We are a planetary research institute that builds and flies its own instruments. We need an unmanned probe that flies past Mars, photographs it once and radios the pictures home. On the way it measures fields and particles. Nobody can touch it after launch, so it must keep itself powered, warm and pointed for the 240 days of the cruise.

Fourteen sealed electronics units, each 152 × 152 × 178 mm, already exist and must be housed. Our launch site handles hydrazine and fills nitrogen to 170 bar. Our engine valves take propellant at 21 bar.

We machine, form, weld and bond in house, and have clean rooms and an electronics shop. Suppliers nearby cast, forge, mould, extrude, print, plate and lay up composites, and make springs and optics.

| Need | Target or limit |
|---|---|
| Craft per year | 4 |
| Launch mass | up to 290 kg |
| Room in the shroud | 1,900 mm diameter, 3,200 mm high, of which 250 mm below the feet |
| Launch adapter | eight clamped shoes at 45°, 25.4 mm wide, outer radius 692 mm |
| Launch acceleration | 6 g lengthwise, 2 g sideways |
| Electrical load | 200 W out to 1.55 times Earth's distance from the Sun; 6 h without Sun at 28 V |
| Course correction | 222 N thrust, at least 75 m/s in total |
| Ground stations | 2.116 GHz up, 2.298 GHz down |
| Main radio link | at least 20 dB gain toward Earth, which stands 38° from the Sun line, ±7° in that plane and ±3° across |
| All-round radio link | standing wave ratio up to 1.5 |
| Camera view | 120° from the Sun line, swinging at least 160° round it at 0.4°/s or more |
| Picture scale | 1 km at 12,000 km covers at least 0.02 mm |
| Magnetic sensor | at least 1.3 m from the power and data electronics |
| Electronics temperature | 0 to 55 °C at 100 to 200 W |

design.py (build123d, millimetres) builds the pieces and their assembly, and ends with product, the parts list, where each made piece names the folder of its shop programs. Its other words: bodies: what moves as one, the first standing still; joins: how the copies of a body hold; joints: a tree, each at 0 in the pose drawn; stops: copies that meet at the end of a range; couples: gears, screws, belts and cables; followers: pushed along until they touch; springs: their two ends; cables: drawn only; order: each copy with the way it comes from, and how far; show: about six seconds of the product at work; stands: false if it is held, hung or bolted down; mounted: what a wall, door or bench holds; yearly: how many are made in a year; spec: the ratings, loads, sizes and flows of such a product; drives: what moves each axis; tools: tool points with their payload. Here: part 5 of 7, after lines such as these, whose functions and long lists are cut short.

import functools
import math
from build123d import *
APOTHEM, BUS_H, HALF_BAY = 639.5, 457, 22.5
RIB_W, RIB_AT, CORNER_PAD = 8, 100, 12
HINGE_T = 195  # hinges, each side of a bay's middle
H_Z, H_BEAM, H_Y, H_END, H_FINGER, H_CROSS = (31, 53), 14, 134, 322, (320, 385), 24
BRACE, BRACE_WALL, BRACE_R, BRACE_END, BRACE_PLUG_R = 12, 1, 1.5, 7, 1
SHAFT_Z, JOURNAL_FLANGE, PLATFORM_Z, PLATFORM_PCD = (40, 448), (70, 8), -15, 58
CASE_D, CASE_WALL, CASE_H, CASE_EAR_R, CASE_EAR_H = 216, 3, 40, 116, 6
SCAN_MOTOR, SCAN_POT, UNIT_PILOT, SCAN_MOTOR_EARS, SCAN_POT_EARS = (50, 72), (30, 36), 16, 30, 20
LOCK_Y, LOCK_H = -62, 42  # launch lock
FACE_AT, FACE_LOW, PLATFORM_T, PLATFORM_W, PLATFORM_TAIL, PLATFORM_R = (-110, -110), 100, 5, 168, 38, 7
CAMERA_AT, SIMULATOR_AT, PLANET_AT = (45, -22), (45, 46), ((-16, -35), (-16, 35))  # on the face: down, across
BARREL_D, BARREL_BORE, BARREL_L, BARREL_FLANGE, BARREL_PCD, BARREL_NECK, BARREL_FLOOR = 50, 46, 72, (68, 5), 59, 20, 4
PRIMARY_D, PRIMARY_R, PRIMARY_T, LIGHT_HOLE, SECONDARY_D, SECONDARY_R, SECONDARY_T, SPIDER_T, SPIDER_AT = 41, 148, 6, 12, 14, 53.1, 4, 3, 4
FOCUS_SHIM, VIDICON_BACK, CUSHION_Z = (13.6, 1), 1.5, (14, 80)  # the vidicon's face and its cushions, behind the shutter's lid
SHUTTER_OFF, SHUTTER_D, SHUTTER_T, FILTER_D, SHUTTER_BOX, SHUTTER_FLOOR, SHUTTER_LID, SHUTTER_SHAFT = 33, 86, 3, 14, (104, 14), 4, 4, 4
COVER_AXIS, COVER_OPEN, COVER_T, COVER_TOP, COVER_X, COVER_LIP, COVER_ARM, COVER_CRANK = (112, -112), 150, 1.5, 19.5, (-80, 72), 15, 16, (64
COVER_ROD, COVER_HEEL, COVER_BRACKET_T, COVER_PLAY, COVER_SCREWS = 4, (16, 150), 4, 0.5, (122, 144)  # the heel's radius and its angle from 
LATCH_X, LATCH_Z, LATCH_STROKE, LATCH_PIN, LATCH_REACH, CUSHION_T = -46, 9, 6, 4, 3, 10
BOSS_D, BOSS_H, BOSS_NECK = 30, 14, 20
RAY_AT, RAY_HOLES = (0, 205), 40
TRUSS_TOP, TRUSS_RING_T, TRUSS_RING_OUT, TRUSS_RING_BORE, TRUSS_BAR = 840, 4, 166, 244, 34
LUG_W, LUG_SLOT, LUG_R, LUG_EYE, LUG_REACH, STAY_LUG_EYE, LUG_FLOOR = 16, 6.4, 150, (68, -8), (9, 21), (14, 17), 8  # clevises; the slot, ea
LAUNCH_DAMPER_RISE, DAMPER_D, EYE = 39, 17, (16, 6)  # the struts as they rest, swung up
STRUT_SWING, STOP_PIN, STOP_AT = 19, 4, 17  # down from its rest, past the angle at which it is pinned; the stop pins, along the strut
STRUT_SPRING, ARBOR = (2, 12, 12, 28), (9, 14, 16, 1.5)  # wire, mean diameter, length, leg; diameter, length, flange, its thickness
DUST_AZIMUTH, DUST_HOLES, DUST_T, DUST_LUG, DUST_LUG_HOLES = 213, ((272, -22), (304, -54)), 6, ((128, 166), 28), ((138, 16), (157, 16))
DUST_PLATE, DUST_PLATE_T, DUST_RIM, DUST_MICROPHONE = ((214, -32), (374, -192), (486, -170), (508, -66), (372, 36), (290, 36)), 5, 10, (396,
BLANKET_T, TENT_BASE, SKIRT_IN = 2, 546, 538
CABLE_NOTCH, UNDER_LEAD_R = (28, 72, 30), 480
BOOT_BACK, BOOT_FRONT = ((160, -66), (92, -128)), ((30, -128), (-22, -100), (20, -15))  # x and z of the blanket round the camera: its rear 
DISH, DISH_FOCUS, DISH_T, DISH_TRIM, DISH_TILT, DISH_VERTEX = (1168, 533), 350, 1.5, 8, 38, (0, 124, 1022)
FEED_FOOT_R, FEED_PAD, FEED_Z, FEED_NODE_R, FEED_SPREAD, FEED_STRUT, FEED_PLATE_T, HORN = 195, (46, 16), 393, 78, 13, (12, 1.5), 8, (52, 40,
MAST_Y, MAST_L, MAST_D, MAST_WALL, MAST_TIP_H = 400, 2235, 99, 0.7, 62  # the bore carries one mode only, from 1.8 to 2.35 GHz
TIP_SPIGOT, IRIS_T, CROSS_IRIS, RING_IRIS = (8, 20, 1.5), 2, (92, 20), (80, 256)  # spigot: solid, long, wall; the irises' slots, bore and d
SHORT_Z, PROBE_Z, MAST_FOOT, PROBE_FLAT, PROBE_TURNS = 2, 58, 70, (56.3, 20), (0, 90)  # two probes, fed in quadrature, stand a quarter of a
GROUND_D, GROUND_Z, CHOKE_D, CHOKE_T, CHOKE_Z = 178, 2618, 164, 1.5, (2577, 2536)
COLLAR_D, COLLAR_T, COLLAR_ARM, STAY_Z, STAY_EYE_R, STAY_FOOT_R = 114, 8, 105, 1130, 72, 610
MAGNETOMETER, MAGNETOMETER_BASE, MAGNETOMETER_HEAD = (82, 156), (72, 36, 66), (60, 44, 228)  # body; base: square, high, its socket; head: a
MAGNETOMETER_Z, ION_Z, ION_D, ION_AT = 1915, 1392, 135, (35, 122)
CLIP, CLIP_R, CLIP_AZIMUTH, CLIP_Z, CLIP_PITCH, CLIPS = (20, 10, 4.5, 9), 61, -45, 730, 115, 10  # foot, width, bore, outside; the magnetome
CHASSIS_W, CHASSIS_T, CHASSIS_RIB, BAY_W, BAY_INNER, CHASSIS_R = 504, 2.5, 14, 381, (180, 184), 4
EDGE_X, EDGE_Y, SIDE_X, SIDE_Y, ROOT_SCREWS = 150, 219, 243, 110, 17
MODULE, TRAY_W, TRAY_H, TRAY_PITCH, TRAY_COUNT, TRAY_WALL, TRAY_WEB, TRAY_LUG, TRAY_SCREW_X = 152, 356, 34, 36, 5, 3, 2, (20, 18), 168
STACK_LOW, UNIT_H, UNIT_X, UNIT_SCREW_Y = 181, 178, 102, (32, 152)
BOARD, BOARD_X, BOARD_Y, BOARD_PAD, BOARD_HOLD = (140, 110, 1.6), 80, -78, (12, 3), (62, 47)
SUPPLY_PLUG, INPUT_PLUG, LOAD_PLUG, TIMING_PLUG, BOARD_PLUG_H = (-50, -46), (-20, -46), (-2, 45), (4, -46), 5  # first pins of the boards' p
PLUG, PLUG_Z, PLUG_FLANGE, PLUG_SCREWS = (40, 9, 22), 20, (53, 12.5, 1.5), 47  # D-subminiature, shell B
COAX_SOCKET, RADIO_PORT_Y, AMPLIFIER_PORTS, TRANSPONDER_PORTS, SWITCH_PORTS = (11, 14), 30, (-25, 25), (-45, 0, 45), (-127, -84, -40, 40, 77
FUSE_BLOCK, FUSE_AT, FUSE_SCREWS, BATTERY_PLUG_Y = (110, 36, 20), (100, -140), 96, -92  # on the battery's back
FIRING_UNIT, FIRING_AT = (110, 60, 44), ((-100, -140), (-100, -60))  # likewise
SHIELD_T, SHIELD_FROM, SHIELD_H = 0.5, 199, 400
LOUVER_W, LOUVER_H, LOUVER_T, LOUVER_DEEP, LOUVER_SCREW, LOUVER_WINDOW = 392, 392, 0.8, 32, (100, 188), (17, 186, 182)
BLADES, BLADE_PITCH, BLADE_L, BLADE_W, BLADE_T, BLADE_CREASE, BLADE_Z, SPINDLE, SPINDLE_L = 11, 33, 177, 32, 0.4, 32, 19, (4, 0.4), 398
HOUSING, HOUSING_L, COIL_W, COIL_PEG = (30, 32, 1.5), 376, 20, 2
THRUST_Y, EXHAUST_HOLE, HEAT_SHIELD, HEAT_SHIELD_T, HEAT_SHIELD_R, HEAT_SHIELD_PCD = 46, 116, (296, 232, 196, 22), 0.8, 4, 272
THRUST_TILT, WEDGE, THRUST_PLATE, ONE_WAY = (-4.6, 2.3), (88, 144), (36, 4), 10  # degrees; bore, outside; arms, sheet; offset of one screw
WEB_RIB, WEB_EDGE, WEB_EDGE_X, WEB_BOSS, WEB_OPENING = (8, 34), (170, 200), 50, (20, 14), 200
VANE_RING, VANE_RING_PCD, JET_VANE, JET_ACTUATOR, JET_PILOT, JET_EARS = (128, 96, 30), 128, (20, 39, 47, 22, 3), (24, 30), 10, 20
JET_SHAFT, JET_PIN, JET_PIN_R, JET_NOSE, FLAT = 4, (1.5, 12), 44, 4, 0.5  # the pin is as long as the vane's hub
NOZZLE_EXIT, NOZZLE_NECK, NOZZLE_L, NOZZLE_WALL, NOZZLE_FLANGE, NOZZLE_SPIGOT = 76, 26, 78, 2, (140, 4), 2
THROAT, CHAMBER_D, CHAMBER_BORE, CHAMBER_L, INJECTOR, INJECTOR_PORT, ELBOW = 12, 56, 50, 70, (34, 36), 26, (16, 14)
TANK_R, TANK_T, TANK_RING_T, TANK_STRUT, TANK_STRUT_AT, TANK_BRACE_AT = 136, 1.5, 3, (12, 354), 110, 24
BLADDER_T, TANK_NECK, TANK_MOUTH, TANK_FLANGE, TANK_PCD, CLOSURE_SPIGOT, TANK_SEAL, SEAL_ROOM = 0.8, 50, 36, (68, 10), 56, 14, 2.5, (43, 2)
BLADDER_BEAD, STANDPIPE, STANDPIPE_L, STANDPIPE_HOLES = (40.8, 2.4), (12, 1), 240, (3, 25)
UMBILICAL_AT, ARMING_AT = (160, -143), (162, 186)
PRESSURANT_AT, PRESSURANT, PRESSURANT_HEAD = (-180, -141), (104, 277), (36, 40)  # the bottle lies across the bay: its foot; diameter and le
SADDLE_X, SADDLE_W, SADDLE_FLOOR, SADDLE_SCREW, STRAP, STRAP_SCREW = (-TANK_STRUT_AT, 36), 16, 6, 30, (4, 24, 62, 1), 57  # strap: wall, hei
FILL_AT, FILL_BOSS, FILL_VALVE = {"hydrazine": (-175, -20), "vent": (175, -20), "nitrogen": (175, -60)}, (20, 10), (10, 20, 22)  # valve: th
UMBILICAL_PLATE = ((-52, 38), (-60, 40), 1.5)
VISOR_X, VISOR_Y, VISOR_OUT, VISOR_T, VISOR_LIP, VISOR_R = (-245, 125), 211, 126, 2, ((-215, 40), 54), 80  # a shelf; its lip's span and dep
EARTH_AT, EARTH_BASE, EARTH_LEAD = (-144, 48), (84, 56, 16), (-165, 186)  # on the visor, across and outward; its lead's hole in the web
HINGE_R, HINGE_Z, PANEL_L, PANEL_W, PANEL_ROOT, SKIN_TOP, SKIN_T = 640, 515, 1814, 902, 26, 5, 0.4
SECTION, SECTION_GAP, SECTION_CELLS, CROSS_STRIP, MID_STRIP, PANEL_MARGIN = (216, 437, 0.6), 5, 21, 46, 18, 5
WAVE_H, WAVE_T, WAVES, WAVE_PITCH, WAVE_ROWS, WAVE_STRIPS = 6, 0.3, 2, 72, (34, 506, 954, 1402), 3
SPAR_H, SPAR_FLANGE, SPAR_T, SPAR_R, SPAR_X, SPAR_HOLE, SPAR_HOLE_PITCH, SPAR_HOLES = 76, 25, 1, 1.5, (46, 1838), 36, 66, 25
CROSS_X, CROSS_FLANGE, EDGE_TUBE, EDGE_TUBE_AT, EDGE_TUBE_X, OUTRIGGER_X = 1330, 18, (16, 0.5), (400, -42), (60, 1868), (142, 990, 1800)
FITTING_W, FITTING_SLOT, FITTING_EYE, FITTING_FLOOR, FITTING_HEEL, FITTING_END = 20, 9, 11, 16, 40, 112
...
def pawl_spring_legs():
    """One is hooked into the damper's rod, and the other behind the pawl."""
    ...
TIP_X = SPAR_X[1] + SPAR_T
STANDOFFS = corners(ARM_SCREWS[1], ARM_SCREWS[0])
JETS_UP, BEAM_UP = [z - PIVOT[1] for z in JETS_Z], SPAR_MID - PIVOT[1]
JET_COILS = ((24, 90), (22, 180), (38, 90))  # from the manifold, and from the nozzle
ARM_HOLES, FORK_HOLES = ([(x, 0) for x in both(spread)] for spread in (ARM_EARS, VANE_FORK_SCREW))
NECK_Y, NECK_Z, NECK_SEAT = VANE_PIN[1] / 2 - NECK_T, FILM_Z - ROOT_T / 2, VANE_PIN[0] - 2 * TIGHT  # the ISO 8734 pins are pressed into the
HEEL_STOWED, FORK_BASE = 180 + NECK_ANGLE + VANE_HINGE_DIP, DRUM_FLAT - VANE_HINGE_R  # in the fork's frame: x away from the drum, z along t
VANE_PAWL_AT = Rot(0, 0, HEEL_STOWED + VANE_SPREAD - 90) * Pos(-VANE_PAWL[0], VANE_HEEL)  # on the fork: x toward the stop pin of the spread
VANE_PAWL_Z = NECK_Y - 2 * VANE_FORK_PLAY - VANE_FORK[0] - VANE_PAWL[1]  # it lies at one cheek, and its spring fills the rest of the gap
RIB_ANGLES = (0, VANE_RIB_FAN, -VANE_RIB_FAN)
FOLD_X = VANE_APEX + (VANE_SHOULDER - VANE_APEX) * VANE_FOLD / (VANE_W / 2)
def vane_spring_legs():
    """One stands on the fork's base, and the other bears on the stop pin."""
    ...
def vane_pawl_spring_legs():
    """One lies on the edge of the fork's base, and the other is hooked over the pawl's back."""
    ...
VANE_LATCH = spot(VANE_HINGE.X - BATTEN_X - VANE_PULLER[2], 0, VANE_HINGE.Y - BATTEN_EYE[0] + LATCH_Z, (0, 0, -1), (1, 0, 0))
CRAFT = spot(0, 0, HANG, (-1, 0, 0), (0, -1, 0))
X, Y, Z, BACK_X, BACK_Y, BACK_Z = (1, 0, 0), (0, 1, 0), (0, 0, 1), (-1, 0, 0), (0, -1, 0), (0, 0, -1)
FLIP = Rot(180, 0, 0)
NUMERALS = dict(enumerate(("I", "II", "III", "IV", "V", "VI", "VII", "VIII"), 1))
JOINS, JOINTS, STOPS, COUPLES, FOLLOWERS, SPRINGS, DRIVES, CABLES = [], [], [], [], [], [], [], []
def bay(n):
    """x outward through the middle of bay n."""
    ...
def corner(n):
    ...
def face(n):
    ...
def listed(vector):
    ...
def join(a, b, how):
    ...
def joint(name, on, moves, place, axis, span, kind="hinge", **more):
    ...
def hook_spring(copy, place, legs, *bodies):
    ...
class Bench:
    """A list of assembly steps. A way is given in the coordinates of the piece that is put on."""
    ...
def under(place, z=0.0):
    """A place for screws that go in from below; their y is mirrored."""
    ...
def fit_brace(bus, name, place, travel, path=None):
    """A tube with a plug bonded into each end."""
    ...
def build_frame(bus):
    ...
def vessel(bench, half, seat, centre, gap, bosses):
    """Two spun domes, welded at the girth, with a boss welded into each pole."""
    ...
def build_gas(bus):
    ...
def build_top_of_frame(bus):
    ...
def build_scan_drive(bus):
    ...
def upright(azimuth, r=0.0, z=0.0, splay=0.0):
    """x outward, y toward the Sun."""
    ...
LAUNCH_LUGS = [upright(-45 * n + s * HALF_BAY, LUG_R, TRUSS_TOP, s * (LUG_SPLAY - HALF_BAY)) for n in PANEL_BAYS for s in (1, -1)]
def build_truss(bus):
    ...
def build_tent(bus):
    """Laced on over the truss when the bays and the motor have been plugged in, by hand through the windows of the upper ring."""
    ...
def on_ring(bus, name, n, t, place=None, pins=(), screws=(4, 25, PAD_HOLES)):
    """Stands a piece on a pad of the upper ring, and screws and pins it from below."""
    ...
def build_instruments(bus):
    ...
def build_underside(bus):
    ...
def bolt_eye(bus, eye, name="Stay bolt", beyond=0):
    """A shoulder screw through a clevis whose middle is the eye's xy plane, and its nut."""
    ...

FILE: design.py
def build_struts(bus):
    """Once a pin puller has let it go, its spring swings a strut up against a stop pin and holds it there, clear of the dish."""
    for k, lug in enumerate(LAUNCH_LUGS, 1):
        name, eye, clevis = f"strut {k}", lug * Pos(*LUG_EYE), f"Truss lug-{k}"
        line = eye * Rot(0, 0, LAUNCH_DAMPER_RISE)
        strut, *_ = parts = [bus.copy(part, line * Rot(roll, 0, 0), name) for part, roll in (("Launch damper", 0), ("Launch damper head", 0), ("Launch damper rod", ROD_TURN * (-1) ** k))]
        bus.step(parts, line, X, 700)
        upper = bus.put("Stop pin", eye * Pos(*UPPER_STOP, LUG_W / 2), Z, 20, press=clevis)
        lower = bus.put("Spring anchor pin", eye * Pos(*LOWER_STOP, LUG_W / 2 + ARBOR[1]), Z, 34, press=clevis)
        spring = bus.put("Strut spring", eye, Z, 30)
        bus.put("Spring arbor", eye * Pos(0, 0, LUG_W / 2), path=[(0, 0, ARBOR[1] + 2), (60, 0, 0)])
        bolt_eye(bus, eye, "Strut bolt", ARBOR[1])
        joint(name, "bus", name, eye, BACK_Z, (0, STRUT_SWING))
        STOPS.extend({"joint": name, "at": angle, "between": [strut, pin]} for angle, pin in ((0, upper), (STRUT_SWING, lower)))
        hook_spring(spring, eye, strut_spring_legs(), "bus", name)


def build_antennas(bus):
    mast, axis = Bench("low-gain antenna"), CRAFT * Pos(0, MAST_Y)
    pipe = mast.put("Mast", axis * Pos(0, 0, BUS_H + MAST_FOOT))
    slide = lambda name, z, azimuth=0: mast.put(name, axis * Pos(0, 0, z) * Rot(0, 0, azimuth), Z, BUS_H + MAST_L - z, glue=pipe)
    slide("Stay collar", STAY_Z)
    for name, z, azimuth in (("Ion chamber", ION_Z, 180), ("Magnetometer", MAGNETOMETER_Z, -90)):
        slide("Instrument collar", z - COLLAR_T, azimuth)
        mast.put(name, seat := axis * Rot(0, 0, azimuth) * Pos(COLLAR_ARM, 0, z), X, 100)
        mast.screw(5, 16, under(seat, -COLLAR_T))
    join(slide("Steady collar", MAGNETOMETER_Z + MAGNETOMETER[1], -90), "Magnetometer-1", "glue")
    for z in sorted(CHOKE_Z):
        slide("Choke ring", z)
    slide("Ground plane", GROUND_Z)
    mast.many("Cable clip", [axis * Rot(0, 0, CLIP_AZIMUTH) * Pos(0, 0, CLIP_Z + k * CLIP_PITCH) for k in range(CLIPS)], X, 20, glue=pipe)
    tip, end = Bench("mast tip"), BUS_H + MAST_L - MAST_TIP_H
    slide("Ring iris", end - RING_IRIS[1] - IRIS_T)
    mouth = tip.put("Mast tip", axis * Pos(0, 0, end))
    tip.put("Cross iris", under(axis, end - TIP_SPIGOT[1]), glue=mouth)
    mast.mount(tip, axis)
    join(mouth, pipe, "glue")
    bus.mount(mast, CRAFT, Z, 800)
    join(pipe, "Mast socket-1", "glue")
    bus.put("Stay foot", foot := CRAFT * Pos(STAY_FOOT) * Rot(0, 0, STAY_AZIMUTHS[0]))
    bus.screw(5, 12, foot * Pos(0, 0, 5))
    for name, azimuth, (run, drop) in zip(("Short mast damper", "Long mast damper"), STAY_AZIMUTHS[::-1], STAY_SPANS[::-1]):
        eye = axis * Rot(0, 0, azimuth) * Pos(STAY_EYE_R, 0, STAY_Z) * Rot(90, 0, 0)
        lift = Vector(-drop, run).normalized() * 40
        bus.step([bus.copy(name, eye * Rot(0, 0, math.degrees(math.atan2(drop, run))))], eye, None, 0, [(lift.X, lift.Y, 0), (0, 300, 0), (0, 0, -800)])
        for end in (eye, eye * Pos(run, drop)):
            bolt_eye(bus, end)
    dish, at = Bench("high-gain antenna"), CRAFT * DISH_AT
    reflector = dish.put("Reflector", at)
    pads = [dish.put("Feed pad", at * pad_at(azimuth), glue=reflector) for azimuth in FEED_FEET]
    (pad, first), *others = [(pad, at * aim(*feed_ends(azimuth, s))) for pad, azimuth in zip(pads, FEED_FEET) for s in (1, -1)]
    # The plate slides on to the first strut; the others go through it into their sockets, and so set the feed at the focus.
    struts = [dish.put("Feed strut", first, glue=pad)]
    dish.step([plate := dish.copy("Feed plate", at * Pos(0, 0, FEED_Z))], first, Z, 30)
    struts += [dish.put("Feed strut", place, Z, FEED_STRUT_L + 20, glue=pad) for pad, place in others]
    join(plate, struts, "glue")
    horn = dish.put("Feed horn", cup := at * Pos(0, 0, FEED_Z + FEED_PLATE_T), glue=plate)
    dish.put("Feed dipoles", cup, glue=horn, path=[(0, 0, -110), (0, -300, 0)])
    bus.mount(dish, at, Z, 400)
    for azimuth in FEED_FEET:
        bus.screw(5, 30, at * pad_at(azimuth) * Pos(0, 0, FEED_PAD[1]))


BAY_UNITS = {1: ("Main inverter", "Gyro inverter"), 3: ("Science data unit", "Camera electronics"), 4: ("Data encoder", "Command decoder"), 5: ("Radio transponder", "Tape recorder"),
             6: ("Travelling-wave amplifier", "Cavity amplifier"), 7: ("Gyro package", "Sequencer"), 8: ("Booster regulator", "Booster regulator")}


def trays(n):
    """The battery takes the place of all trays in bay VIII, and the antenna switch that of one in bay VI."""
    return {6: TRAY_Y[:-1], 8: []}.get(n, TRAY_Y)


def build_bays(bus):
    for n, units in BAY_UNITS.items():
        chassis, at = Bench(f"bay {NUMERALS[n]}"), face(n)
        chassis.put("Chassis", at)
        if n == 8:
            chassis.put("Battery", at, BACK_Z)
            for name, place in (("Fuse block", FUSE_AT), *(("Firing unit", place) for place in FIRING_AT)):
                chassis.put(name, seat := under(at * Pos(*place), -MODULE))
                chassis.screw(4, 10, seat * Pos(0, 0, 3), FUSE_HOLES)
        if n == 6:
            chassis.put("Antenna switch", at * Pos(0, SWITCH_Y), BACK_Z, 180)
        for k, y in enumerate(trays(n)):
            module, seat = Bench(f"module {NUMERALS[n]}.{k + 1}"), at * spot(0, y, 0, Y, BACK_X)
            tray = module.put("Module tray", seat)
            for name, x in zip(("Driver board", "Counter board"), both(BOARD_X)):
                module.put(name, seat * Pos(x, BOARD_Y, TRAY_WEB + BOARD_PAD[1]), glue=tray)
            module.put("Module connector", plug := seat * Pos(0, -MODULE, PLUG_Z))
            module.screw(3, 5, plug * spot(0, -PLUG_FLANGE[2], 0, BACK_Y, X), [(x, 0) for x in both(PLUG_SCREWS / 2)])
            chassis.mount(module, at, BACK_Z, 180)
        for name, x in zip(units, both(UNIT_X)):
            chassis.put(name, at * Pos(x, UNIT_LOW), BACK_Z, 180)
        chassis.button(4, 10, at * Pos(0, 0, CHASSIS_T), (TRAY_SCREWS if n < 8 else BATTERY_SCREWS) + UNIT_SCREWS)
        bus.mount(chassis, at, Z, 240)
        bus.button(4, 10, at * Pos(0, 0, CHASSIS_T), EDGE_SCREWS)


def build_engine(motor, line):
    """The engine with its vanes, on its wedge and thrust plate."""
    engine, axis = Bench("engine"), line * ENGINE
    nozzle = engine.put("Nozzle", mouth := under(axis, EXIT_Z))
    chamber = engine.put("Thrust chamber", mouth * Pos(0, 0, NOZZLE_L), weld=nozzle)
    engine.put("Catalyst bed", mouth * Pos(0, 0, NOZZLE_L + 35))
    engine.put("Injector valve", head := mouth * Pos(0, 0, NOZZLE_L + CHAMBER_L), weld=chamber)  # its squibs stay shorted by the plug in the arming box
    motor.put("Jet vane ring", axis)
    for k in range(4):
        name, pivot = f"jet vane {k + 1}", axis * Rot(0, 0, 90 * k) * spot(0, 0, 0, X, Z)
        parts = motor.unit("Jet vane actuator", "Jet vane shaft", seat := pivot * Pos(0, 0, VANE_RING[0] / 2), name, Z, 40)
        motor.screw(3, 8, seat * Pos(0, 0, 3), JET_HOLES)
        blade = motor.put("Jet vane", pivot, body=name, path=[(0, 0, -8), (50, 0, 0)])
        motor.put("Jet vane pin", pivot * spot(JET_PIN[1] / 2, 0, JET_PIN_R, X, Z), Z, 30, body=name, press=[blade, parts[1]])
        joint(name, "bus", name, pivot * Pos(0, 0, JET_VANE[1]), Z, (-25, 25))
        DRIVES.append({"joint": name, "by": parts, "rated": 0.03, "peak": 0.06, "speed": 100})
    motor.mount(engine, axis, BACK_Z)
    motor.put("Aiming wedge", line, tuple(heading(ENGINE, BACK_Z)), 220)
    motor.button(4, 40, axis * Pos(0, 0, VANE_RING[2] / 2), RING_HOLES)
    motor.put("Thrust plate", plate := line * Pos(0, 0, -WEB_RIB[1]), tuple(heading(ENGINE, BACK_Z)), 200)
    motor.screw(4, 10, under(plate, -THRUST_PLATE[1]), mirrored(WEDGE_HOLES))
    motor.put("Line fitting", head * spot(INJECTOR[0] / 2, 0, INJECTOR_PORT, X, Z), Z, 20)
    return plate


def build_tank(centre):
    tank, shell, outlet = Bench("propellant tank"), Bench("tank shell"), Bench("tank outlet")
    ring = shell.put("Tank ring", centre * Pos(0, 0, -TANK_RING_T / 2))
    domes, (gas, liquid) = vessel(shell, "Tank half", TANK_SEAT, centre, TANK_RING_T, ("Tank flange", "Tank flange"))
    join(ring, domes, "weld")
    tank.mount(shell, centre)
    tank.step([tank.copy("Propellant bladder", centre)], centre, None, 0, in_place="opened")
    lid = outlet.put("Tank outlet", seat := liquid * Pos(0, 0, TANK_FLANGE[1]))
    outlet.put("Standpipe", under(seat, -CLOSURE_SPIGOT), Z, 20, weld=lid)
    tank.mount(outlet, seat, Z, STANDPIPE_L + 20)
    tank.put("Tank seal", gas * Pos(0, 0, TANK_FLANGE[1] - SEAL_ROOM[1] / 2), Z, 20)
    tank.put("Tank closure", gas * Pos(0, 0, TANK_FLANGE[1]), Z, 20)
    for pole, fitting in ((gas, "Line fitting"), (liquid, "Elbow fitting")):
        tank.screw(4, 10, pole * Pos(0, 0, BOSS_H), circle_of(TANK_PCD))
        tank.put(fitting, pole * Pos(0, 0, BOSS_H), Z, 20)
    return tank

def build_motor(bus):
    motor, at = Bench("propulsion module"), face(2)
    line, front = at * Pos(0, THRUST_Y), at * Pos(0, 0, CHASSIS_T)
    plate = build_engine(motor, line)
    motor.put("Motor web", at, Z, 70)
    motor.screw(4, 12, under(plate, -THRUST_PLATE[1]), mirrored(THRUST_HOLES))
    motor.put("Umbilical plate", front * Pos(*UMBILICAL_AT))
    motor.put("Umbilical socket", socket := front * Pos(*UMBILICAL_AT, UMBILICAL_PLATE[2]))
    motor.button(3, 12, socket * Pos(0, 0, 3), UMBILICAL_HOLES)
    motor.many("Fill valve", [front * Pos(*place) for place in FILL_AT.values()], Z, 30)
    cradles = [under(at * Pos(x, PRESSURANT_AT[1]), PRESSURANT_Z) for x in SADDLE_X]
    saddles = motor.many("Bottle saddle", cradles)
    sides = [plate * Rot(0, 0, 90 * k) for k in range(4)]
    motor.many("Tank strut", [under(side * Pos(TANK_STRUT_AT, TANK_STRUT_AT)) for side in sides])
    motor.button(5, 45, front, about_thrust(STRUT_HOLES) + SADDLE_HOLES)
    motor.put("Heat shield", under(line, CHASSIS_T + HEAT_SHIELD[3] + HEAT_SHIELD_T / 2), BACK_Z)
    motor.button(3, 8, line * Pos(0, 0, CHASSIS_T + HEAT_SHIELD_T), SHIELD_HOLES)
    motor.many("Small lock nut", [under(at * Pos(*UMBILICAL_AT) * Pos(*p)) for p in UMBILICAL_HOLES] + [under(line * Pos(*p)) for p in SHIELD_HOLES], Z, 40)
    motor.put("Arming box", front * Pos(*ARMING_AT))
    motor.screw(4, 8, under(at * Pos(*ARMING_AT)), BOX_HOLES)
    bottle = motor.put("Pressurant bottle", at * spot(*PRESSURANT_AT, PRESSURANT_Z, X, BACK_Z), X, 400, clamp=saddles)
    for cradle in cradles:
        motor.put("Bottle strap", cradle, clamp=bottle)
        motor.screw(4, 35, cradle * Pos(0, 0, STRAP[1] + STRAP[3] / 2), STRAP_HOLES)
    motor.mount(build_tank(centre := line * Pos(0, 0, TANK_Z)), line, BACK_Z, 200)
    motor.screw(5, 12, under(centre, -TANK_RING_T / 2), STRUT_HOLES)
    x, ends = TANK_STRUT_AT + (TANK_STRUT[0] + BRACE) / 2, ((TANK_STRUT_AT, -TANK_BRACE_AT), (-TANK_STRUT_AT, TANK_BRACE_AT - TANK_STRUT[1]))
    for side in sides:
        lie = aim(*[(x, *end) for end in ends], X)
        way_out = [(lie.inverse() * Pos(lie.position + move)).position for move in ((BRACE, 0, 0), (0, 0, -30), (80, 0, -200))]  # between the bottle and the tank's ring
        fit_brace(motor, "Tank brace", side * lie, 0, way_out)
        for end in ends:
            motor.screw(4, 20, side * spot(x + BRACE / 2, *end, X))
    bus.mount(motor, at, Z, 620)
    bus.button(4, 10, front, [hole for hole in EDGE_SCREWS + WEB_SCREWS if hole not in VISOR_SCREWS])
    bus.put("Visor", front, Z, 120)
    bus.button(4, 10, front * Pos(0, 0, VISOR_T), VISOR_SCREWS)
    bus.put("Earth detector", shelf := front * spot(EARTH_AT[0], VISOR_Y + VISOR_T / 2, EARTH_AT[1], Y, X), Z, 100)
    bus.screw(4, 8, under(shelf, -VISOR_T), EARTH_HOLES)


def fuel(bus):
    """The craft is built and tested dry. Hydrazine and nitrogen go in last, and can be let out again, by the valves outside bay II and under the bus."""
    centre = face(2) * Pos(0, THRUST_Y, TANK_Z)
    bus.step([bus.copy("Hydrazine", centre)], centre, None, 0, in_place="poured")


LOUVERS = []


def build_louvers(bus):
    for n in range(8):
        bus.put("Corner shield", corner(n) * Pos(CORNER_R, 0, BUS_H / 2), X)
    for n in range(1, 9):
        at = face(n) * Pos(0, 0, CHASSIS_T)
        bus.button(4, 10, at * Pos(0, 0, SHIELD_T), SIDE_SCREWS)
        if n == 4:
            bus.put("Bay shield", at)
        elif n != 2:
            bank, names = Bench(f"louver bank {NUMERALS[n]}"), [f"louver {NUMERALS[n]}.{k + 1}" for k in range(BLADES)]
            housing = bank.put("Coil housing", at * spot(0, 0, LOUVER_T + HOUSING[1], Y, X))
            bank.step(coils := [bank.copy("Bimetal coil", at * spot(0, y, BLADE_Z, X, Z), name) for y, name in zip(BLADE_Y, names)], at, BACK_Z, 60)
            frame = bank.put("Louver frame", at, BACK_Z, glue=housing)
            for s in (1, -1):
                bank.many("Spindle bush", [at * spot(s * (LOUVER_W / 2 - LOUVER_T), y, BLADE_Z, (-s, 0, 0)) for y in BLADE_Y], Z, 10)
            bank.step(spindles := [bank.copy("Louver spindle", at * spot(-SPINDLE_L / 2, y, BLADE_Z, X), name) for y, name in zip(BLADE_Y, names)], at, X, SPINDLE_L + 4)
            blades = []
            for hand in (Rot(0, 0, 0), Rot(0, 0, 180)):
                blades.append([bank.copy("Louver blade", at * Pos(0, y, BLADE_Z) * hand * Pos(BLADE_END - BLADE_L / 2, 0), name) for y, name in zip(BLADE_Y, names)])
                bank.step(blades[-1], at * hand, None, 0, [(-2, 0, 0), (0, 0, 40)])
            # Last, at 13 C and with the blades shut, a thin adhesive is wicked into each coil's hub through the windows in the frame's back.
            for y, name, coil, spindle, *pair in zip(BLADE_Y, names, coils, spindles, *blades):
                join(spindle, [coil, *pair], "glue")
                joint(name, "bus", name, at * Pos(0, y, BLADE_Z), BACK_X, (0, 90), holds_by="load")
                STOPS.extend({"joint": name, "at": angle, "between": [pair[0], frame]} for angle in (0, 90))
                SPRINGS.append({"copy": coil, "from": ["bus", listed(point(at, 0, y, HOUSING[1]))], "to": [name, listed(point(at, 0, y, BLADE_Z + SPINDLE[0] / 2 + 0.5))]})
            LOUVERS.extend(names)
            bus.mount(bank, at)
        if n != 2:
            bus.button(3, 6, at * Pos(0, 0, LOUVER_T), corners(*LOUVER_SCREW))


SIGHT_AT = CRAFT * FACE
CAMERA = under(SIGHT_AT * Pos(*CAMERA_AT), -PLATFORM_T)
LID_Z = BARREL_L + SHUTTER_BOX[1] + SHUTTER_LID


def build_platform(bus):
    bus.body = "platform"
    frame = Bench("platform frame", "platform")
    platform = frame.put("Platform", SIGHT_AT)
    cheeks = {s: frame.put("Platform cheek", SIGHT_AT * Pos(0, s * CHEEK_Y), (0, s, 0), 20) for s in (1, -1)}
    for seat in cheek_seats():
        frame.button(4, 12, SIGHT_AT * seat * Pos(0, 0, PLATFORM_T), CHEEK_HOLES)
    bus.mount(frame, CRAFT, BACK_Z, 100)
    bus.screw(4, 12, under(CRAFT, PLATFORM_Z - PLATFORM_T), circle_of(PLATFORM_PCD))
    bus.put("Lead bush", SIGHT_AT * Pos(LATCH_X, 0), Z, 20, glue=platform)
    for name, (x, y) in zip(("Wide-angle planet sensor", "Narrow-angle planet gate"), PLANET_AT):
        bus.put(name, under(SIGHT_AT * Pos(x, y), -PLATFORM_T), path=[(0, 0, 13), (200, 0, 0)])
        bus.put("Sensor nut", SIGHT_AT * Pos(x, y) * Rot(0, 0, 30))
    bus.put("Instrument simulator", under(SIGHT_AT * Pos(*SIMULATOR_AT), -PLATFORM_T), X, 160)
    bus.screw(5, 16, SIGHT_AT * Pos(*SIMULATOR_AT))
    camera, wheel = Bench("camera", "platform"), CAMERA * Pos(SHUTTER_OFF, 0)
    barrel = camera.put("Telescope barrel", CAMERA)
    camera.put("Primary mirror", under(CAMERA, BARREL_L - BARREL_FLOOR), Z, 80, glue=barrel)
    camera.put("Baffle tube", CAMERA, glue=barrel)
    head = Bench("secondary mirror", "platform")
    spider = head.put("Mirror spider", CAMERA)
    head.put("Focus shim", CAMERA * Pos(0, 0, SPIDER_AT), glue=spider)
    head.put("Secondary mirror", CAMERA * Pos(0, 0, SPIDER_AT + FOCUS_SHIM[1]), glue=spider)
    camera.mount(head, CAMERA, BACK_Z)
    join(spider, barrel, "glue")
    camera.put("Shutter box", wheel * Pos(0, 0, BARREL_L), glue=barrel)
    shutter = Bench("shutter", "platform")
    lid = shutter.put("Shutter lid", wheel * Pos(0, 0, LID_Z - SHUTTER_LID))
    parts = shutter.unit("Shutter solenoid", "Shutter solenoid rotor", top := wheel * Pos(0, 0, LID_Z), "shutter disc")
    shutter.screw(3, 6, top * Pos(0, 0, 2), SOLENOID_HOLES)
    disc = shutter.put("Shutter disc", level := top * Pos(0, 0, -SHUTTER_LID - 3 - SHUTTER_T), BACK_Z, body="shutter disc", glue=parts[1])
    for k, at in enumerate(circle_of(2 * SHUTTER_OFF, 4, 0)):
        shutter.put(("Red filter", "Green filter")[k % 2], level * Pos(*at), BACK_Z, body="shutter disc", glue=disc)
    joint("shutter", "platform", "shutter disc", level, Z, None)
    DRIVES.append({"joint": "shutter", "by": parts, "rated": 0.015, "peak": 0.03, "speed": 450})
    camera.mount(shutter, CAMERA)
    camera.screw(3, 14, top, SHUTTER_HOLES)
    can = camera.put("Vidicon can", CAMERA * Pos(0, 0, LID_Z), glue=lid)
    padded = Bench("vidicon", "platform")
    vidicon = padded.put("Vidicon", CAMERA * Pos(0, 0, LID_Z + VIDICON_BACK))
    cushions = [padded.put("Vidicon cushion", CAMERA * Pos(0, 0, LID_Z + z), Z, 120, glue=vidicon) for z in CUSHION_Z]
    camera.mount(padded, CAMERA, Z, 120)
    join(can, cushions, "glue")
    bus.mount(camera, CAMERA, X, 160)
    bus.screw(3, 10, SIGHT_AT * Pos(*CAMERA_AT), BARREL_HOLES)
    sides = [bus.put("Camera blanket side", CRAFT * spot(0, s * PLATFORM_W / 2 + BLANKET_T * (s > 0), 0, BACK_Y, X), (0, 0, -s), glue=cheeks[-s]) for s in (1, -1)]
    hinge, brackets = SIGHT_AT * COVER_HINGE, []
    for s in (1, -1):
        brackets.append(bus.put("Cover bracket", hinge * Pos(0, 0, s * PLATFORM_W / 2 - COVER_BRACKET_T * (s < 0)), (0, 0, s), 20))
        bus.button(4, 12, SIGHT_AT * spot(0, s * (PLATFORM_W / 2 + COVER_BRACKET_T), 0, (0, s, 0), X), [(x, -s * z) for x, z in COVER_HOLES])
    latch = bus.unit("Cover latch solenoid", "Cover latch plunger", SIGHT_AT, "cover latch")
    bus.screw(3, 6, SIGHT_AT * Pos(0, 0, 2), LATCH_HOLES)
    spring = bus.put("Cover spring", hinge, path=[(0, 0, -8), (0, 80, 0)])
    cover = bus.copy("Science cover", SIGHT_AT, "science cover")
    bus.step([cover], SIGHT_AT, Z, 180, aside={latch[1]: listed(heading(SIGHT_AT, BACK_Y) * LATCH_STROKE)})
    bus.put("Cover rod", hinge * Pos(0, 0, -COVER_ROD_L / 2), BACK_Z, COVER_W + 10, glue=brackets)
    heel = bus.put("Cover rod", hinge * Pos(*polar(*COVER_HEEL), -COVER_ROD_L / 2), BACK_Z, COVER_W + 10, body="science cover", glue=cover)
    joint("cover latch", "platform", "cover latch", SIGHT_AT * Pos(LATCH_X, COVER_W / 2, LATCH_Z), BACK_Y, (0, LATCH_STROKE), "slide")
    joint("science cover", "platform", "science cover", hinge, Z, (0, COVER_OPEN), after={"cover latch": LATCH_STROKE}, holds_by=[latch[1], cover])
    DRIVES.append({"joint": "cover latch", "by": latch, "rated": 4, "peak": 8, "speed": 200})
    STOPS.append({"joint": "science cover", "at": COVER_OPEN, "between": [heel, brackets[0]]})
    hook_spring(spring, hinge, cover_spring_legs(), "platform", "science cover")
    (x0, z0), (x1, z1) = BOOT_BACK
    bus.put("Camera blanket back", CRAFT * spot(x0, 0, z0, (z1 - z0, 0, x0 - x1), (x1 - x0, 0, z1 - z0)), BACK_Z, sew=sides)
    bus.body = "bus"


def build_vane(panel, at, numeral, rests):
    """The drum actuator on the manifold's standoffs, and the vane hinged on its drum. In free flight a light spring swings the vane out and a pawl locks it; the motor only trims it."""
    name, trim = f"vane {numeral}", f"trim {numeral}"
    pivot, flat = at * spot(PIVOT[0], 0, PIVOT[1], Y, X), at * spot(VANE_HINGE.X, 0, VANE_HINGE.Y, BACK_Z, BACK_X)
    hinge, clocked = at * Pos(VANE_HINGE.X, 0, VANE_HINGE.Y) * Rot(90, 0, -VANE_HINGE_DIP), pivot * Rot(0, 0, VANE_HINGE_DIP - 90)
    rotor = Bench(f"drum {numeral}", trim)
    centre = rotor.put("Shaft centre", clocked)
    journals = [rotor.put("Shaft end", pivot, glue=centre)]
    disc = rotor.put("Drum disc", pivot, BACK_Z)
    drum = rotor.put("Drum", clocked, BACK_Z, glue=disc)
    for k in range(4):
        rotor.put("Bimetal spoke", clocked * Rot(0, 0, 90 * k), X, 30, glue=centre)
    rotor.put("Drum disc", end := pivot * FLIP, glue=drum)
    journals.append(rotor.put("Shaft end", end, glue=centre))
    wire = rotor.put("Heat rod", end * Pos(0, 0, ARM_Z + ARM_T + 6 - HEAT_ROD[1]), glue=centre)
    rotor.put("Heat absorber", end * Pos(0, 0, ARM_Z + ARM_T), glue=wire)
    fork = rotor.put("Vane fork", hinge, X)
    rotor.screw(3, 8, hinge * spot(FORK_BASE + VANE_FORK[1], 0, 0, X, Y), FORK_HOLES)
    lock, axle = f"{name} pawl", hinge * VANE_PAWL_AT
    pawl = rotor.put("Vane pawl", axle * Pos(0, 0, VANE_PAWL_Z), Y, 30, body=lock)
    hook_spring(rotor.put("Vane pawl spring", axle, Y, 30), axle, vane_pawl_spring_legs(), trim, lock)
    rotor.put("Vane pawl pin", axle, Z, 40, press=fork)
    actuator = Bench(f"vane actuator {numeral}", panel.body)
    actuator.mount(rotor, pivot)
    spring = actuator.put("Hair spring", coil := end * Pos(0, 0, (DRUM_L - HAIR_ROOM[1]) / 2), Z, 30)
    SPRINGS.append({"copy": spring, **{key: [body, listed(point(coil, x, 0, z))] for key, body, x, z in zip(("from", "to"), (panel.body, trim), HAIR_PEGS, both(-HAIR_ROOM[1]))}})
    for end, journal in zip((pivot, pivot * FLIP), journals):
        outer, inner = actuator.unit("Vane bearing outer ring", "Vane bearing inner ring", end * Pos(0, 0, ARM_Z), trim, Z, 30)
        join(inner, journal, "glue")
        actuator.put("Actuator arm", end * Pos(0, 0, ARM_Z), Z, 30, press=outer)
    panel.mount(actuator, at, X)
    panel.screw(4, 12, at * spot(PIVOT[0] + ARM_X[0] + ARM_FLANGE[0], 0, PIVOT[1], X, Y), STANDOFFS)
    parts = panel.unit("Vane motor", "Vane motor shaft", seat := pivot * Pos(0, 0, ARM_Z + ARM_T), trim, Z, 40)
    panel.screw(3, 8, seat * Pos(0, 0, 3), ARM_HOLES)
    panel.put("Absorber shade", seat := end * Pos(0, 0, ARM_Z + ARM_T) * Rot(0, 0, 180), BACK_Y)
    panel.button(3, 6, seat * Pos(0, 0, SHADE[0]), ARM_HOLES)
    latch, seat = f"{name} latch", at * VANE_LATCH
    _, bolt = panel.unit("Vane pin puller", "Vane puller pin", seat, latch)
    panel.screw(3, 5, seat * Pos(0, 0, 2), VANE_PULLER_HOLES)
    joint(latch, panel.body, latch, seat * Pos(0, 0, LATCH_Z), BACK_X, (0, LATCH_STROKE), "slide", holds_by="load")  # the squib's gas draws it, as the panel opens
    joint(trim, panel.body, trim, pivot, BACK_Z, VANE_TRIM, after={latch: LATCH_STROKE, name: VANE_SPREAD})
    DRIVES.append({"joint": trim, "by": parts, "rated": 2, "peak": 3, "speed": 6})
    vane = Bench(name, name)
    root = vane.put("Vane root", flat * Pos(0, 0, FILM_Z - ROOT_T))
    arms = [vane.put("Vane arm", flat * spot(0, s * NECK_Y + NECK_T * (s > 0), 0, BACK_Y, X), (0, 0, -s), 20) for s in (1, -1)]
    for s in (1, -1):
        vane.screw(3, 8, flat * spot(0, s * (NECK_Y + NECK_T), NECK_Z, (0, s, 0), X), [(x, 0) for x in NECK_SCREWS])
    ribs = [vane.put("Vane rib", flat * Rot(0, 0, a) * spot(VANE_RIB_FROM, 0, FILM_Z - VANE_RIB / 2, X, Z), X, 20, glue=root) for a in RIB_ANGLES]
    batten = vane.put("Vane batten", flat * spot(BATTEN_X, 0, 0, X, Y), BACK_Y, 20, glue=ribs)
    edges, inset = [], FOLD_RIB_IN + VANE_RIB / 2
    for s, outer in zip((1, -1), ribs[1:]):
        edges.append(vane.put("Fold rib", flat * spot(FOLD_RIB_X[0], s * (VANE_FOLD - inset), FILM_Z - VANE_RIB / 2, X, Z), X, 20))
        for x, other in ((BATTEN_X, batten), (VANE_GUSSET, outer)):
            vane.put("Rib gusset", flat * spot(x, s * (VANE_FOLD - FOLD_RIB_IN), FILM_Z - VANE_RIB, BACK_Z, (-s, 0, 0)), Z, 20, glue=[edges[-1], other])
    film = vane.put("Vane film", flat * Pos(0, 0, FILM_Z), glue=[root, *ribs, *edges])
    joint(name, trim, name, hinge, Z, (0, VANE_SPREAD), after={latch: LATCH_STROKE}, holds_by=[bolt, batten])
    vane.put("Vane seam tape", flat * Pos(0, 0, FILM_Z + 1.5 * FILM_T), glue=film)
    for s, hand in ((1, "left"), (-1, "right")):
        wing, fold = Bench(f"{name} {hand} wing", f"{name} {hand} wing"), flat * Pos(0, s * VANE_FOLD, FILM_Z + FILM_T - FOLD_R) * Rot(90 - 90 * s, 0, 0)
        leaf = wing.put("Wing film", fold * Pos(0, 0, s * (FILM_T / 2 - FOLD_R)) * FLIP)
        wing.put("Wing seam tape", fold * Pos(0, VANE_FOLD, -s * (FILM_T / 2 + FOLD_R)) * FLIP, (0, 0, s), glue=leaf)
        level = s * (FILM_T + VANE_RIB / 2 - FOLD_R)
        edge = wing.put("Fold rib", fold * spot(FOLD_RIB_X[0], -inset, level, X, (0, 0, s)), X, 20, glue=leaf)
        for kind, ends, x in zip(("Long wing rib", "Short wing rib"), WING_RIBS, WING_GUSSETS):
            spoke = wing.put(kind, fold * aim(*[(u, VANE_FOLD - v, level) for u, v in ends], (0, 0, s)), X, 20, glue=leaf)
            wing.put("Rib gusset", fold * spot(x, -FOLD_RIB_IN, level + s * VANE_RIB / 2, (0, 0, s), (s, 0, 0)), Z, 20, glue=[edge, spoke])
        vane.mount(wing, flat, BACK_Z)
        tape = vane.put("Tape hinge", fold * Pos((FOLD_X + VANE_END) / 2, 0), Y, 30, glue=[film, leaf])
        joint(wing.name, name, wing.name, fold * Pos((FOLD_X + VANE_END) / 2, 0), (s, 0, 0), (0, 180), flexes=tape, after={name: VANE_SPREAD}, holds_by=[leaf, rests[s]])
    spring = panel.put("Vane spring", hinge, X, 30, body=trim)
    panel.mount(vane, flat)
    panel.steps[-1]["aside"] = {bolt: listed(heading(at, BACK_X) * LATCH_STROKE)}
    _, heel = (panel.put("Vane pin", hinge * Pos(*polar(r, HEEL_STOWED)), Z, 40, body=name, press=arms) for r in (0, VANE_HEEL))
    STOPS.append({"joint": name, "at": VANE_SPREAD, "between": [heel, fork]})
    hook_spring(spring, hinge, vane_spring_legs(), trim, name)
    joint(lock, trim, lock, axle * Pos(0, 0, VANE_PAWL_Z + VANE_PAWL[1] / 2), Z, (0, VANE_PAWL_LIFT))
    STOPS.append({"joint": lock, "at": 0, "between": [pawl, fork]})
    FOLLOWERS.append({"joint": lock, "between": [pawl, heel], "toward": -1})

def build_panel(bus, n):
    name, at = f"panel {NUMERALS[n]}", bay(n) * Pos(HINGE_R, 0, HINGE_Z)
    panel = Bench(name, name)
    skin = panel.put("Panel skin", at * Pos(PANEL_ROOT, 0, SKIN_LOW))
    waves = panel.many("Corrugation", [at * Pos(x + k * (WAVES * WAVE_PITCH + 1), 0, SPAR_TOP) for x in WAVE_ROWS for k in range(WAVE_STRIPS)], BACK_Z, glue=skin)
    spars, brackets, fittings = [], [], {}
    for s in (1, -1):
        spars.append(panel.put("Spar", web := at * spot(0, s * SPAR_Y, SPAR_MID, (0, s, 0), X), (0, s, 0), 100, glue=waves))
        fittings[s] = panel.put("Hinge fitting", at * Pos(0, s * HINGE_T), BACK_X, 130, glue=spars[-1])
        panel.screw(4, 12, web * Pos(0, 0, SPAR_T), FITTING_SCREWS)
        brackets.append(at * spot(STRIP_X, s * (SPAR_Y + SPAR_T), SPAR_TOP - SPAR_T, (0, s, 0), (-s, 0, 0)))
        panel.put("Post bracket", brackets[-1], glue=spars[-1])
        panel.put("Damper post", post := at * Pos(STRIP_X, s * POST_Y, SPAR_TOP) * Rot(0, 0, 90 + s * (90 + POST_TURN)), glue=spars[-1])
        panel.screw(6, 20, brackets[-1] * spot(0, -BRACKET_WALLS[1], POST_Y - SPAR_Y - SPAR_T, BACK_Y, Z), onward=(300, 0, 0))
        PULLERS[n, s] = post * spot(0, POST[1] / 2, POST[2] - POST_FORK[1] / 2, Y)
        join(skin, panel.put("Lead bush", at * Pos(SQUIB_LEAD[0], s * SQUIB_LEAD[1], SKIN_TOP), Z, 20), "glue")
    tie = panel.put("Tie beam", at * spot(STRIP_X + TIE_BEAM / 2, 0, SPAR_MID, BACK_X, BACK_Y), BACK_Y, 100, glue=spars)
    for bracket in brackets:
        panel.screw(5, 16, bracket * Pos(0, 0, BRACKET_WALLS[2]), BRACKET_HOLES)
    cross = panel.put("Cross member", at * spot(CROSS_X, 0, SPAR_MID, BACK_X, BACK_Y), BACK_Y, 100, glue=spars)
    box = panel.put("Tip box", at * spot(SPAR_X[1] - TIP_BOX[1], 0, SPAR_MID, X, Y), BACK_Y, 100, glue=spars)
    for s in (1, -1):
        panel.screw(4, 10, at * spot(0, s * (SPAR_Y + SPAR_T), SPAR_MID, (0, s, 0), X), TIP_SCREWS)
    beam = panel.put("Tip beam", at * spot(SPAR_X[1], 0, SPAR_MID, X, Y), glue=box)
    for x, way, member in ((STRIP_X + TIE_BEAM / 2 - TIE_WALLS[0], BACK_X, tie), (CROSS_X - SPAR_T, BACK_X, cross), (SPAR_X[1] - TIP_BOX[1], BACK_X, box), (TIP_X, X, beam)):
        panel.many("Harness bush", [at * spot(x, y, SPAR_MID, way) for y in both(HARNESS_HOLE[0])], Z, 20, glue=member)
    for s in (1, -1):
        holders = [panel.put("Outrigger", at * Pos(x, 0, SPAR_TOP) * Rot(0, 0, 90 - 90 * s), BACK_Z, glue=waves[k]) for x, k in zip(OUTRIGGER_X, (0, 2 * WAVE_STRIPS, -1))]
        root, tip = (at * spot(x, s * EDGE_TUBE_AT[0], EDGE_TUBE_AT[1], X) for x in EDGE_TUBE_X)
        panel.put("Tube cap", tip, Z, 30, glue=panel.put("Edge tube", root, Z, PANEL_L, glue=holders))
    panel.many("Cell section", [at * Pos(x, y, SKIN_TOP) for x in SECTION_X for y in (MID_STRIP / 2, -MID_STRIP / 2 - SECTION[1])], glue=skin)
    for s in (1, -1):
        panel.put("Pin puller", PULLERS[n, s], Z, 20)
    jets = Bench(f"jets {NUMERALS[n]}", name)
    jets.put("Jet manifold", manifold := at * spot(TIP_X, 0, PIVOT[1], X, Y))
    jets.put("Pressure plug", manifold * spot(0, MANIFOLD_TOP - PIVOT[1], MANIFOLD_PORT, Y), Z, 20)
    jets.put("Gas filter", manifold * spot(-MANIFOLD_W / 2, BEAM_UP, MANIFOLD_PORT, BACK_X, Y), Z, 20)
    jets.put("Jet plug", manifold * spot(MANIFOLD_W / 2, JET_PLUG_Z - PIVOT[1], MANIFOLD_T / 2, X, Y), Z, 20)
    panel.mount(jets, manifold)
    panel.screw(4, 30, under(manifold * Pos(0, BEAM_UP), -SPAR_T - TIP_BOX[1]), MANIFOLD_HOLES, onward=(0, 200, 200))
    rests = {s: panel.put("Vane rest", at * spot(CROSS_X, s * REST_Y, SPAR_MID - REST_DROP / 2, X, Y), glue=cross) for s in (1, -1)}
    panel.put("Latch bracket", at * VANE_LATCH, X, glue=cross)
    build_vane(panel, at, NUMERALS[n], rests)
    roll = 180 if n in (1, 5) else 0  # each gas system has one roll jet of each sense
    for y, nozzle, valve, (up, side) in zip(JETS_UP, (90, roll, -90), ("Long jet valve", "Jet valve", "Forked jet valve"), JET_COILS):
        panel.put(valve, seat := manifold * Pos(0, y, MANIFOLD_T) * Rot(0, 0, nozzle), Z, 30)
        COILS.setdefault(n, []).append(seat * spot(0, 0, up, (*polar(1, side), 0)))
    latch, (damper_seat, switch_seat) = f"latch {NUMERALS[n]}", [face(n) * Pos(t, EDGE_Y, CHASSIS_T) for t in (HINGE_T, -HINGE_T)]
    stroke, switch = f"damper {NUMERALS[n]}", f"switch {NUMERALS[n]}"
    _, buffer, pawl = parts = [bus.copy(part, damper_seat, body) for part, body in (("Cruise damper", "bus"), ("Cruise damper rod", stroke), ("Cruise damper pawl", latch))]
    coil = bus.copy("Pawl spring", pin := damper_seat * spot(PAWL_AXIS[0], 0, PAWL_AXIS[1], BACK_Y, X), stroke)
    bus.step([*parts, coil], damper_seat, Z, 60)
    _, plunger = bus.unit("Panel switch", "Panel switch plunger", switch_seat, switch)
    for seat in (damper_seat, switch_seat):
        bus.screw(4, 12, seat * Pos(0, 0, 3), [(x, 0) for x in both(ROOT_SCREWS)])
    for body, seat, span, between in ((stroke, damper_seat, (0, DAMPER_STROKE), [buffer, fittings[1]]), (switch, switch_seat, (-SWITCH_TRAVEL[0], SWITCH_TRAVEL[1]), [plunger, fittings[-1]])):
        joint(body, "bus", body, seat * Pos(0, 0, HEEL_Z / 2), BACK_Z, span, "slide")
        FOLLOWERS.append({"joint": body, "between": between, "toward": -1})
    joint(latch, stroke, latch, pin, Z, (0, PAWL_LIFT))
    STOPS.append({"joint": latch, "at": 0, "between": [pawl, buffer]})
    hook_spring(coil, pin, pawl_spring_legs(), stroke, latch)
    bus.mount(panel, at, X, 100)
    bus.steps[-1]["aside"] = {pawl: listed(heading(at, BACK_Y) * (PAWL_STUD[1] + 0.3))}
    for s in (1, -1):
        bus.put("Hinge bolt", head := at * spot(0, s * SPAR_Y, 0, (0, s, 0), X), Z, 40, body=name)
        bus.put("Lock nut", under(head, -FITTING_W), Z, 20, body=name)
    spring = bus.put("Clock spring", seat := at * spot(0, SPAR_Y, 0, Y, X), Z, 30)
    for x, body in zip(CLOCK_EYES, (name, "bus")):
        bus.screw(4, 20, seat * Pos(x, 0, CLOCK_SPRING[4]), body=body)
    joint(name, "bus", name, at, BACK_Y, (-OVERSWING, OVERFOLD), after={latch: PAWL_LIFT}, holds_by=[pawl, fittings[1]])
    STOPS.extend([{"joint": name, "at": -OVERSWING, "between": [fittings[1], buffer]}, {"joint": name, "at": OVERFOLD, "between": [fittings[1], LUGS[n, HINGE_T]]}])
    SPRINGS.append({"copy": spring, **{end: [body, listed(point(seat, x, 0, CLOCK_SPRING[4] / 2))] for end, body, x in zip(("to", "from"), (name, "bus"), CLOCK_EYES)}})


LUGS, PULLERS, COILS = {}, {}, {}


def build_hinge_lugs(bus):
    for n, t in HINGE_MOUNTS:
        eye = bay(n) * Pos(HINGE_R, t, HINGE_Z)
        LUGS[n, t] = on_ring(bus, "Hinge lug", n, t, eye, [(0, 0)], (5, 30, HINGE_HOLES))[0]
        race, _ = bus.unit("Hinge bearing race", "Hinge bearing ball", eye * Rot(90, 0, 0), f"panel {NUMERALS[n]}", Z, 20)
        join(race, LUGS[n, t], "glue")


BUS = Bench()
build_frame(BUS)
build_gas(BUS)
build_underside(BUS)
build_top_of_frame(BUS)
build_scan_drive(BUS)
build_truss(BUS)
build_hinge_lugs(BUS)
build_instruments(BUS)
build_bays(BUS)
build_motor(BUS)
build_tent(BUS)
build_antennas(BUS)
build_struts(BUS)
build_louvers(BUS)
build_platform(BUS)
for panel_bay in PANEL_BAYS:
    build_panel(BUS, panel_bay)
fuel(BUS)


# ---------------------------------------------------------------- cables and lines
LACED, COAX, TUBING = "#d8d2c0 plastic", "#e6e2d4 plastic", "stainless steel"
UPPER_HARNESS, LOWER_HARNESS, BAY_HARNESS = (270, BUS_H + 9), (440, 9), APOTHEM - MODULE - PLUG[2] - 5  # apothem and height
NOTCH_Z, CABLE_T, LINE_T, HOSE_R = BUS_H + BLANKET_T + 6, 42, 60, (560, 596)


def via(place, *points, body="bus"):
    return [(body, point(place, *p)) for p in points]


def cable(d, finish, *runs):
    """A cable through the corners of its runs, bent round each at five diameters, or as wide as the corners allow. Round a corner on no body it hangs free."""
    stations = [station for run in runs for station in run]
    legs = [b - a for (_, a), (_, b) in zip(stations, stations[1:])]
    wanted = [0, *(5 * d * math.tan(math.radians(u.get_angle(v)) / 2) for u, v in zip(legs, legs[1:])), 0]
    share = [min(1, 0.96 * leg.length / max(a + b, 0.01)) for leg, a, b in zip(legs, wanted, wanted[1:])]
    through = []
    for k, (body, at) in enumerate(stations):
        back = wanted[k] * min(share[max(k - 1, 0):k + 1])
        ways = [(-back, legs[k - 1])] * (k > 0) + [(back, leg) for leg in legs[k:k + 1] if k == 0 or back > 0.5]
        through += [[body, listed(at + leg.normalized() * run), listed(leg.normalized())] for run, leg in ways if body]
    CABLES.append({"d": d, "finish": finish, "through": through})


def out_of_tent(n, t=CABLE_T):
    """From the upper ring harness through the notch in a gore."""
    return via(bay(n), (UPPER_HARNESS[0], 100 * (n == 6), UPPER_HARNESS[1]), (UPPER_HARNESS[0] + 40, *((100, NOTCH_Z) if n == 6 else (t, NOTCH_Z)))) + \
        via(bay(n), *([(470, 100, NOTCH_Z)] if n == 6 else []), (TENT_BASE - 36, t, NOTCH_Z))


def lay_bus_cables():
    for d, (apothem, z) in ((16, UPPER_HARNESS), (10, LOWER_HARNESS)):
        cable(d, LACED, via(CRAFT, (apothem, 0, z), *[(*p, z) for p in circle_of(2 * apothem / COS_BAY, 8, HALF_BAY)], (apothem, -1, z)))
    for n in BAY_UNITS:
        t, unit_z = 100 * (n == 6), BUS_H / 2 + UNIT_LOW + UNIT_H / 2
        cable(10, LACED, via(bay(n), (LOWER_HARNESS[0], 0, LOWER_HARNESS[1]), (BAY_HARNESS, 0, 44), (BAY_HARNESS, 0, unit_z), (BAY_HARNESS, t, RING_Z - 30), (BAY_HARNESS - 4, t, UPPER_HARNESS[1]), (UPPER_HARNESS[0], t, UPPER_HARNESS[1])))
        for t in both(UNIT_X):
            cable(6, LACED, via(bay(n), (BAY_HARNESS + 5, t, unit_z), (BAY_HARNESS - 28, t, unit_z), (BAY_HARNESS - 28, t / 3, unit_z - 20), (BAY_HARNESS, 0, unit_z - 60)))
        for y in trays(n):
            for s, outlet in ((-1, LOAD_PLUG), (1, TIMING_PLUG)):
                for k, (u, v) in enumerate((SUPPLY_PLUG, INPUT_PLUG, outlet), 1):
                    end = s * BOARD_X + u, BOARD_Y + v
                    cable(2, LACED, via(face(n) * spot(0, y, 0, Y, BACK_X), (4 * s * k, 9 - MODULE, PLUG_Z), (4 * s * k, 20 - MODULE, PLUG_Z), (*end, PLUG_Z + 2 * k), (*end, TRAY_WEB + BOARD_PAD[1] + BOARD[2] + BOARD_PLUG_H)))
    (x, y), back, low = FUSE_AT, -MODULE - FUSE_BLOCK[2] / 2, FUSE_AT[1] - 24
    cable(4, LACED, via(face(8), (PLUG[0] / 2, BATTERY_PLUG_Y, back), (x, BATTERY_PLUG_Y, back), (x, y + FUSE_BLOCK[1] / 2, back)))
    cable(6, LACED, via(face(8), (x, y - FUSE_BLOCK[1] / 2, back), (x, low - 20, back), (0, low - 20, BAY_HARNESS - APOTHEM)))
    for x, y in FIRING_AT:
        side, level = x + FUSE_SCREWS / 2 - 8, -MODULE - FIRING_UNIT[2] + 14
        cable(7, LACED, via(face(8), (side, y, level), (0, y, level), (0, y + 30, BAY_HARNESS - APOTHEM)))
    for x, (_, length) in ((PINION_X, SCAN_MOTOR), (POT_X, SCAN_POT)):
        top, s = BUS_H + CASE_H + length, math.copysign(1, x)
        cable(4, LACED, via(CRAFT, (s * UPPER_HARNESS[0], 0, UPPER_HARNESS[1]), (s * 150, 0, top + 26), (x, 0, top + 26), (x, 0, top)))
    lock = H_Z[1] + LOCK_H
    cable(2, LACED, via(bay(2), (LOWER_HARNESS[0], 0, LOWER_HARNESS[1]), (170, 30, H_Z[1] + 16), (100, 30, lock + 14), (-LOCK_Y, 0, lock + 14), (-LOCK_Y, 0, lock)))  # fires the platform lock
    cable(4, LACED, via(bay(6), (LOWER_HARNESS[0], 0, LOWER_HARNESS[1]), (330, 30, 100), (RAY_AT[1] + 50, 30, 100)))
    for key, (n, t) in UNDER_MOUNTS.items():
        if key != "tracker b":
            end = [(UNDER_LEAD_R, t, -6)] if key == "tracker a" else [(UNDER_LEAD_R, t, -20), (TRACKER_X - 24, t, -20)]
            cable(3, LACED, via(bay(n), (LOWER_HARNESS[0], 0, LOWER_HARNESS[1]), (UNDER_LEAD_R, t, LOWER_HARNESS[1] + 8), *end))
    for key, (_, x, z) in SUN_SEATS.items():
        n, top = TOP_MOUNTS[key][0], BUS_H + z + 8
        cable(3, LACED, out_of_tent(n), via(bay(n), (MOUNT_MID, CABLE_T, NOTCH_Z), (MOUNT_MID + x, CABLE_T, top), (MOUNT_MID + x, SUN_SENSOR[1] / 2, top)))
    cable(4, LACED, out_of_tent(4), via(bay(4), (MOUNT_MID, CABLE_T, NOTCH_Z), (MOUNT_MID, RIB_AT - 18, NOTCH_Z)))
    cable(4, LACED, out_of_tent(3, 33), via(bay(3), (570, 33, NOTCH_Z), (MOUNT_MID, -30, NOTCH_Z + 10), (MOUNT_MID, 18 - RIB_AT, NOTCH_Z + 10)))
    cable(3, LACED, out_of_tent(1, 33), via(bay(1), (MOUNT_MID, 33, NOTCH_Z), (MOUNT_MID, SAMPLE_POST / 2, NOTCH_Z)))


def lay_antenna_cables():
    mast, clear = CRAFT * Pos(0, MAST_Y), COLLAR_D / 2 + 4
    rise = lambda y: via(CRAFT, (-100, UPPER_HARNESS[0], UPPER_HARNESS[1])) + via(mast, (-clear - 6, y, BUS_H + MAST_FOOT))
    cable(4, LACED, rise(3), via(mast, (-clear, 3, STAY_Z + 60), (-COLLAR_ARM, 45, ION_Z - 60), (-COLLAR_ARM, 45, ION_Z)))
    beside, (_, base, socket) = polar(CLIP_R, CLIP_AZIMUTH), MAGNETOMETER_BASE
    level = MAGNETOMETER_Z + base / 2
    round_mast = [(*polar(clear + 4, azimuth), CLIP_Z - down) for azimuth, down in ((183, 90), (225, 52), (270, 40))]
    cable(4, LACED, rise(-3), via(mast, *round_mast, (*beside, CLIP_Z - 34), (*beside, level - 130), (socket + 30, -COLLAR_ARM, level), (socket, -COLLAR_ARM, level)))
    # Coax: the transponder drives both amplifiers; these and the receiver meet in the antenna switch, which feeds both antennas.
    # The two leads to the mast are phase-matched, so that it is circularly polarised.
    port = lambda n, x, y, out: via(face(n), (x, y, -MODULE - COAX_SOCKET[1]), (x, y, -MODULE - COAX_SOCKET[1] - out))
    radio_y, (from_tube, in_quadrature, to_dish, to_mast, from_cavity, to_receiver) = UNIT_LOW + RADIO_PORT_Y, SWITCH_PORTS
    ends = [(x + AMPLIFIER_PORTS[1], radio_y, out) for x, out in ((-UNIT_X, 90), (UNIT_X, 66))]
    for x, end in zip(TRANSPONDER_PORTS[::-1], [*ends, (to_receiver, SWITCH_Y, 36)]):
        cable(5, COAX, port(5, x - UNIT_X, radio_y, end[2]), port(6, *end)[::-1])
    for x, to in zip(both(UNIT_X), (from_tube, from_cavity)):
        cable(5, COAX, port(6, x + AMPLIFIER_PORTS[0], radio_y, 30), port(6, to, SWITCH_Y, 30)[::-1])
    plug = -PROBE_FLAT[0] - 20
    cable(5, COAX, port(6, to_mast, SWITCH_Y, 176), via(mast, (0, plug - 28, BUS_H + PROBE_Z), (0, plug, BUS_H + PROBE_Z)))
    cable(5, COAX, port(6, in_quadrature, SWITCH_Y, 130), via(mast, (28 - plug, -50, BUS_H + PROBE_Z), (28 - plug, 0, BUS_H + PROBE_Z), (-plug, 0, BUS_H + PROBE_Z)))
    horn = FEED_Z + FEED_PLATE_T + HORN[2]
    cable(5, COAX, port(6, to_dish, SWITCH_Y, 200), via(CRAFT, (50, 220, RING_Z - 30), (50, 220, BUS_H + 70), (0, 60, TRUSS_TOP - 90), (0, 60, TRUSS_TOP + 36), (30, -20, TRUSS_TOP + 30)),
          via(CRAFT * DISH_AT, (30, -DISH[1] / 2 - 26, 30), (30, -FEED_FOOT_R - 30, 130), (52, -84, FEED_Z), (44, -60, horn + 44), (0, 0, horn + 44), (0, 0, horn)))
    cable(3, LACED, via(CRAFT, (0, UPPER_HARNESS[0] - 10, UPPER_HARNESS[1]), (-5, 58, TRUSS_TOP - 120), (-5, 58, TRUSS_TOP + 20)),
          via(upright(DUST_AZIMUTH, 0, TRUSS_TOP), (120, 44, 4), (260, 30, 4), (DUST_MICROPHONE[0] - 12, DUST_MICROPHONE[1] + 12, 0)))
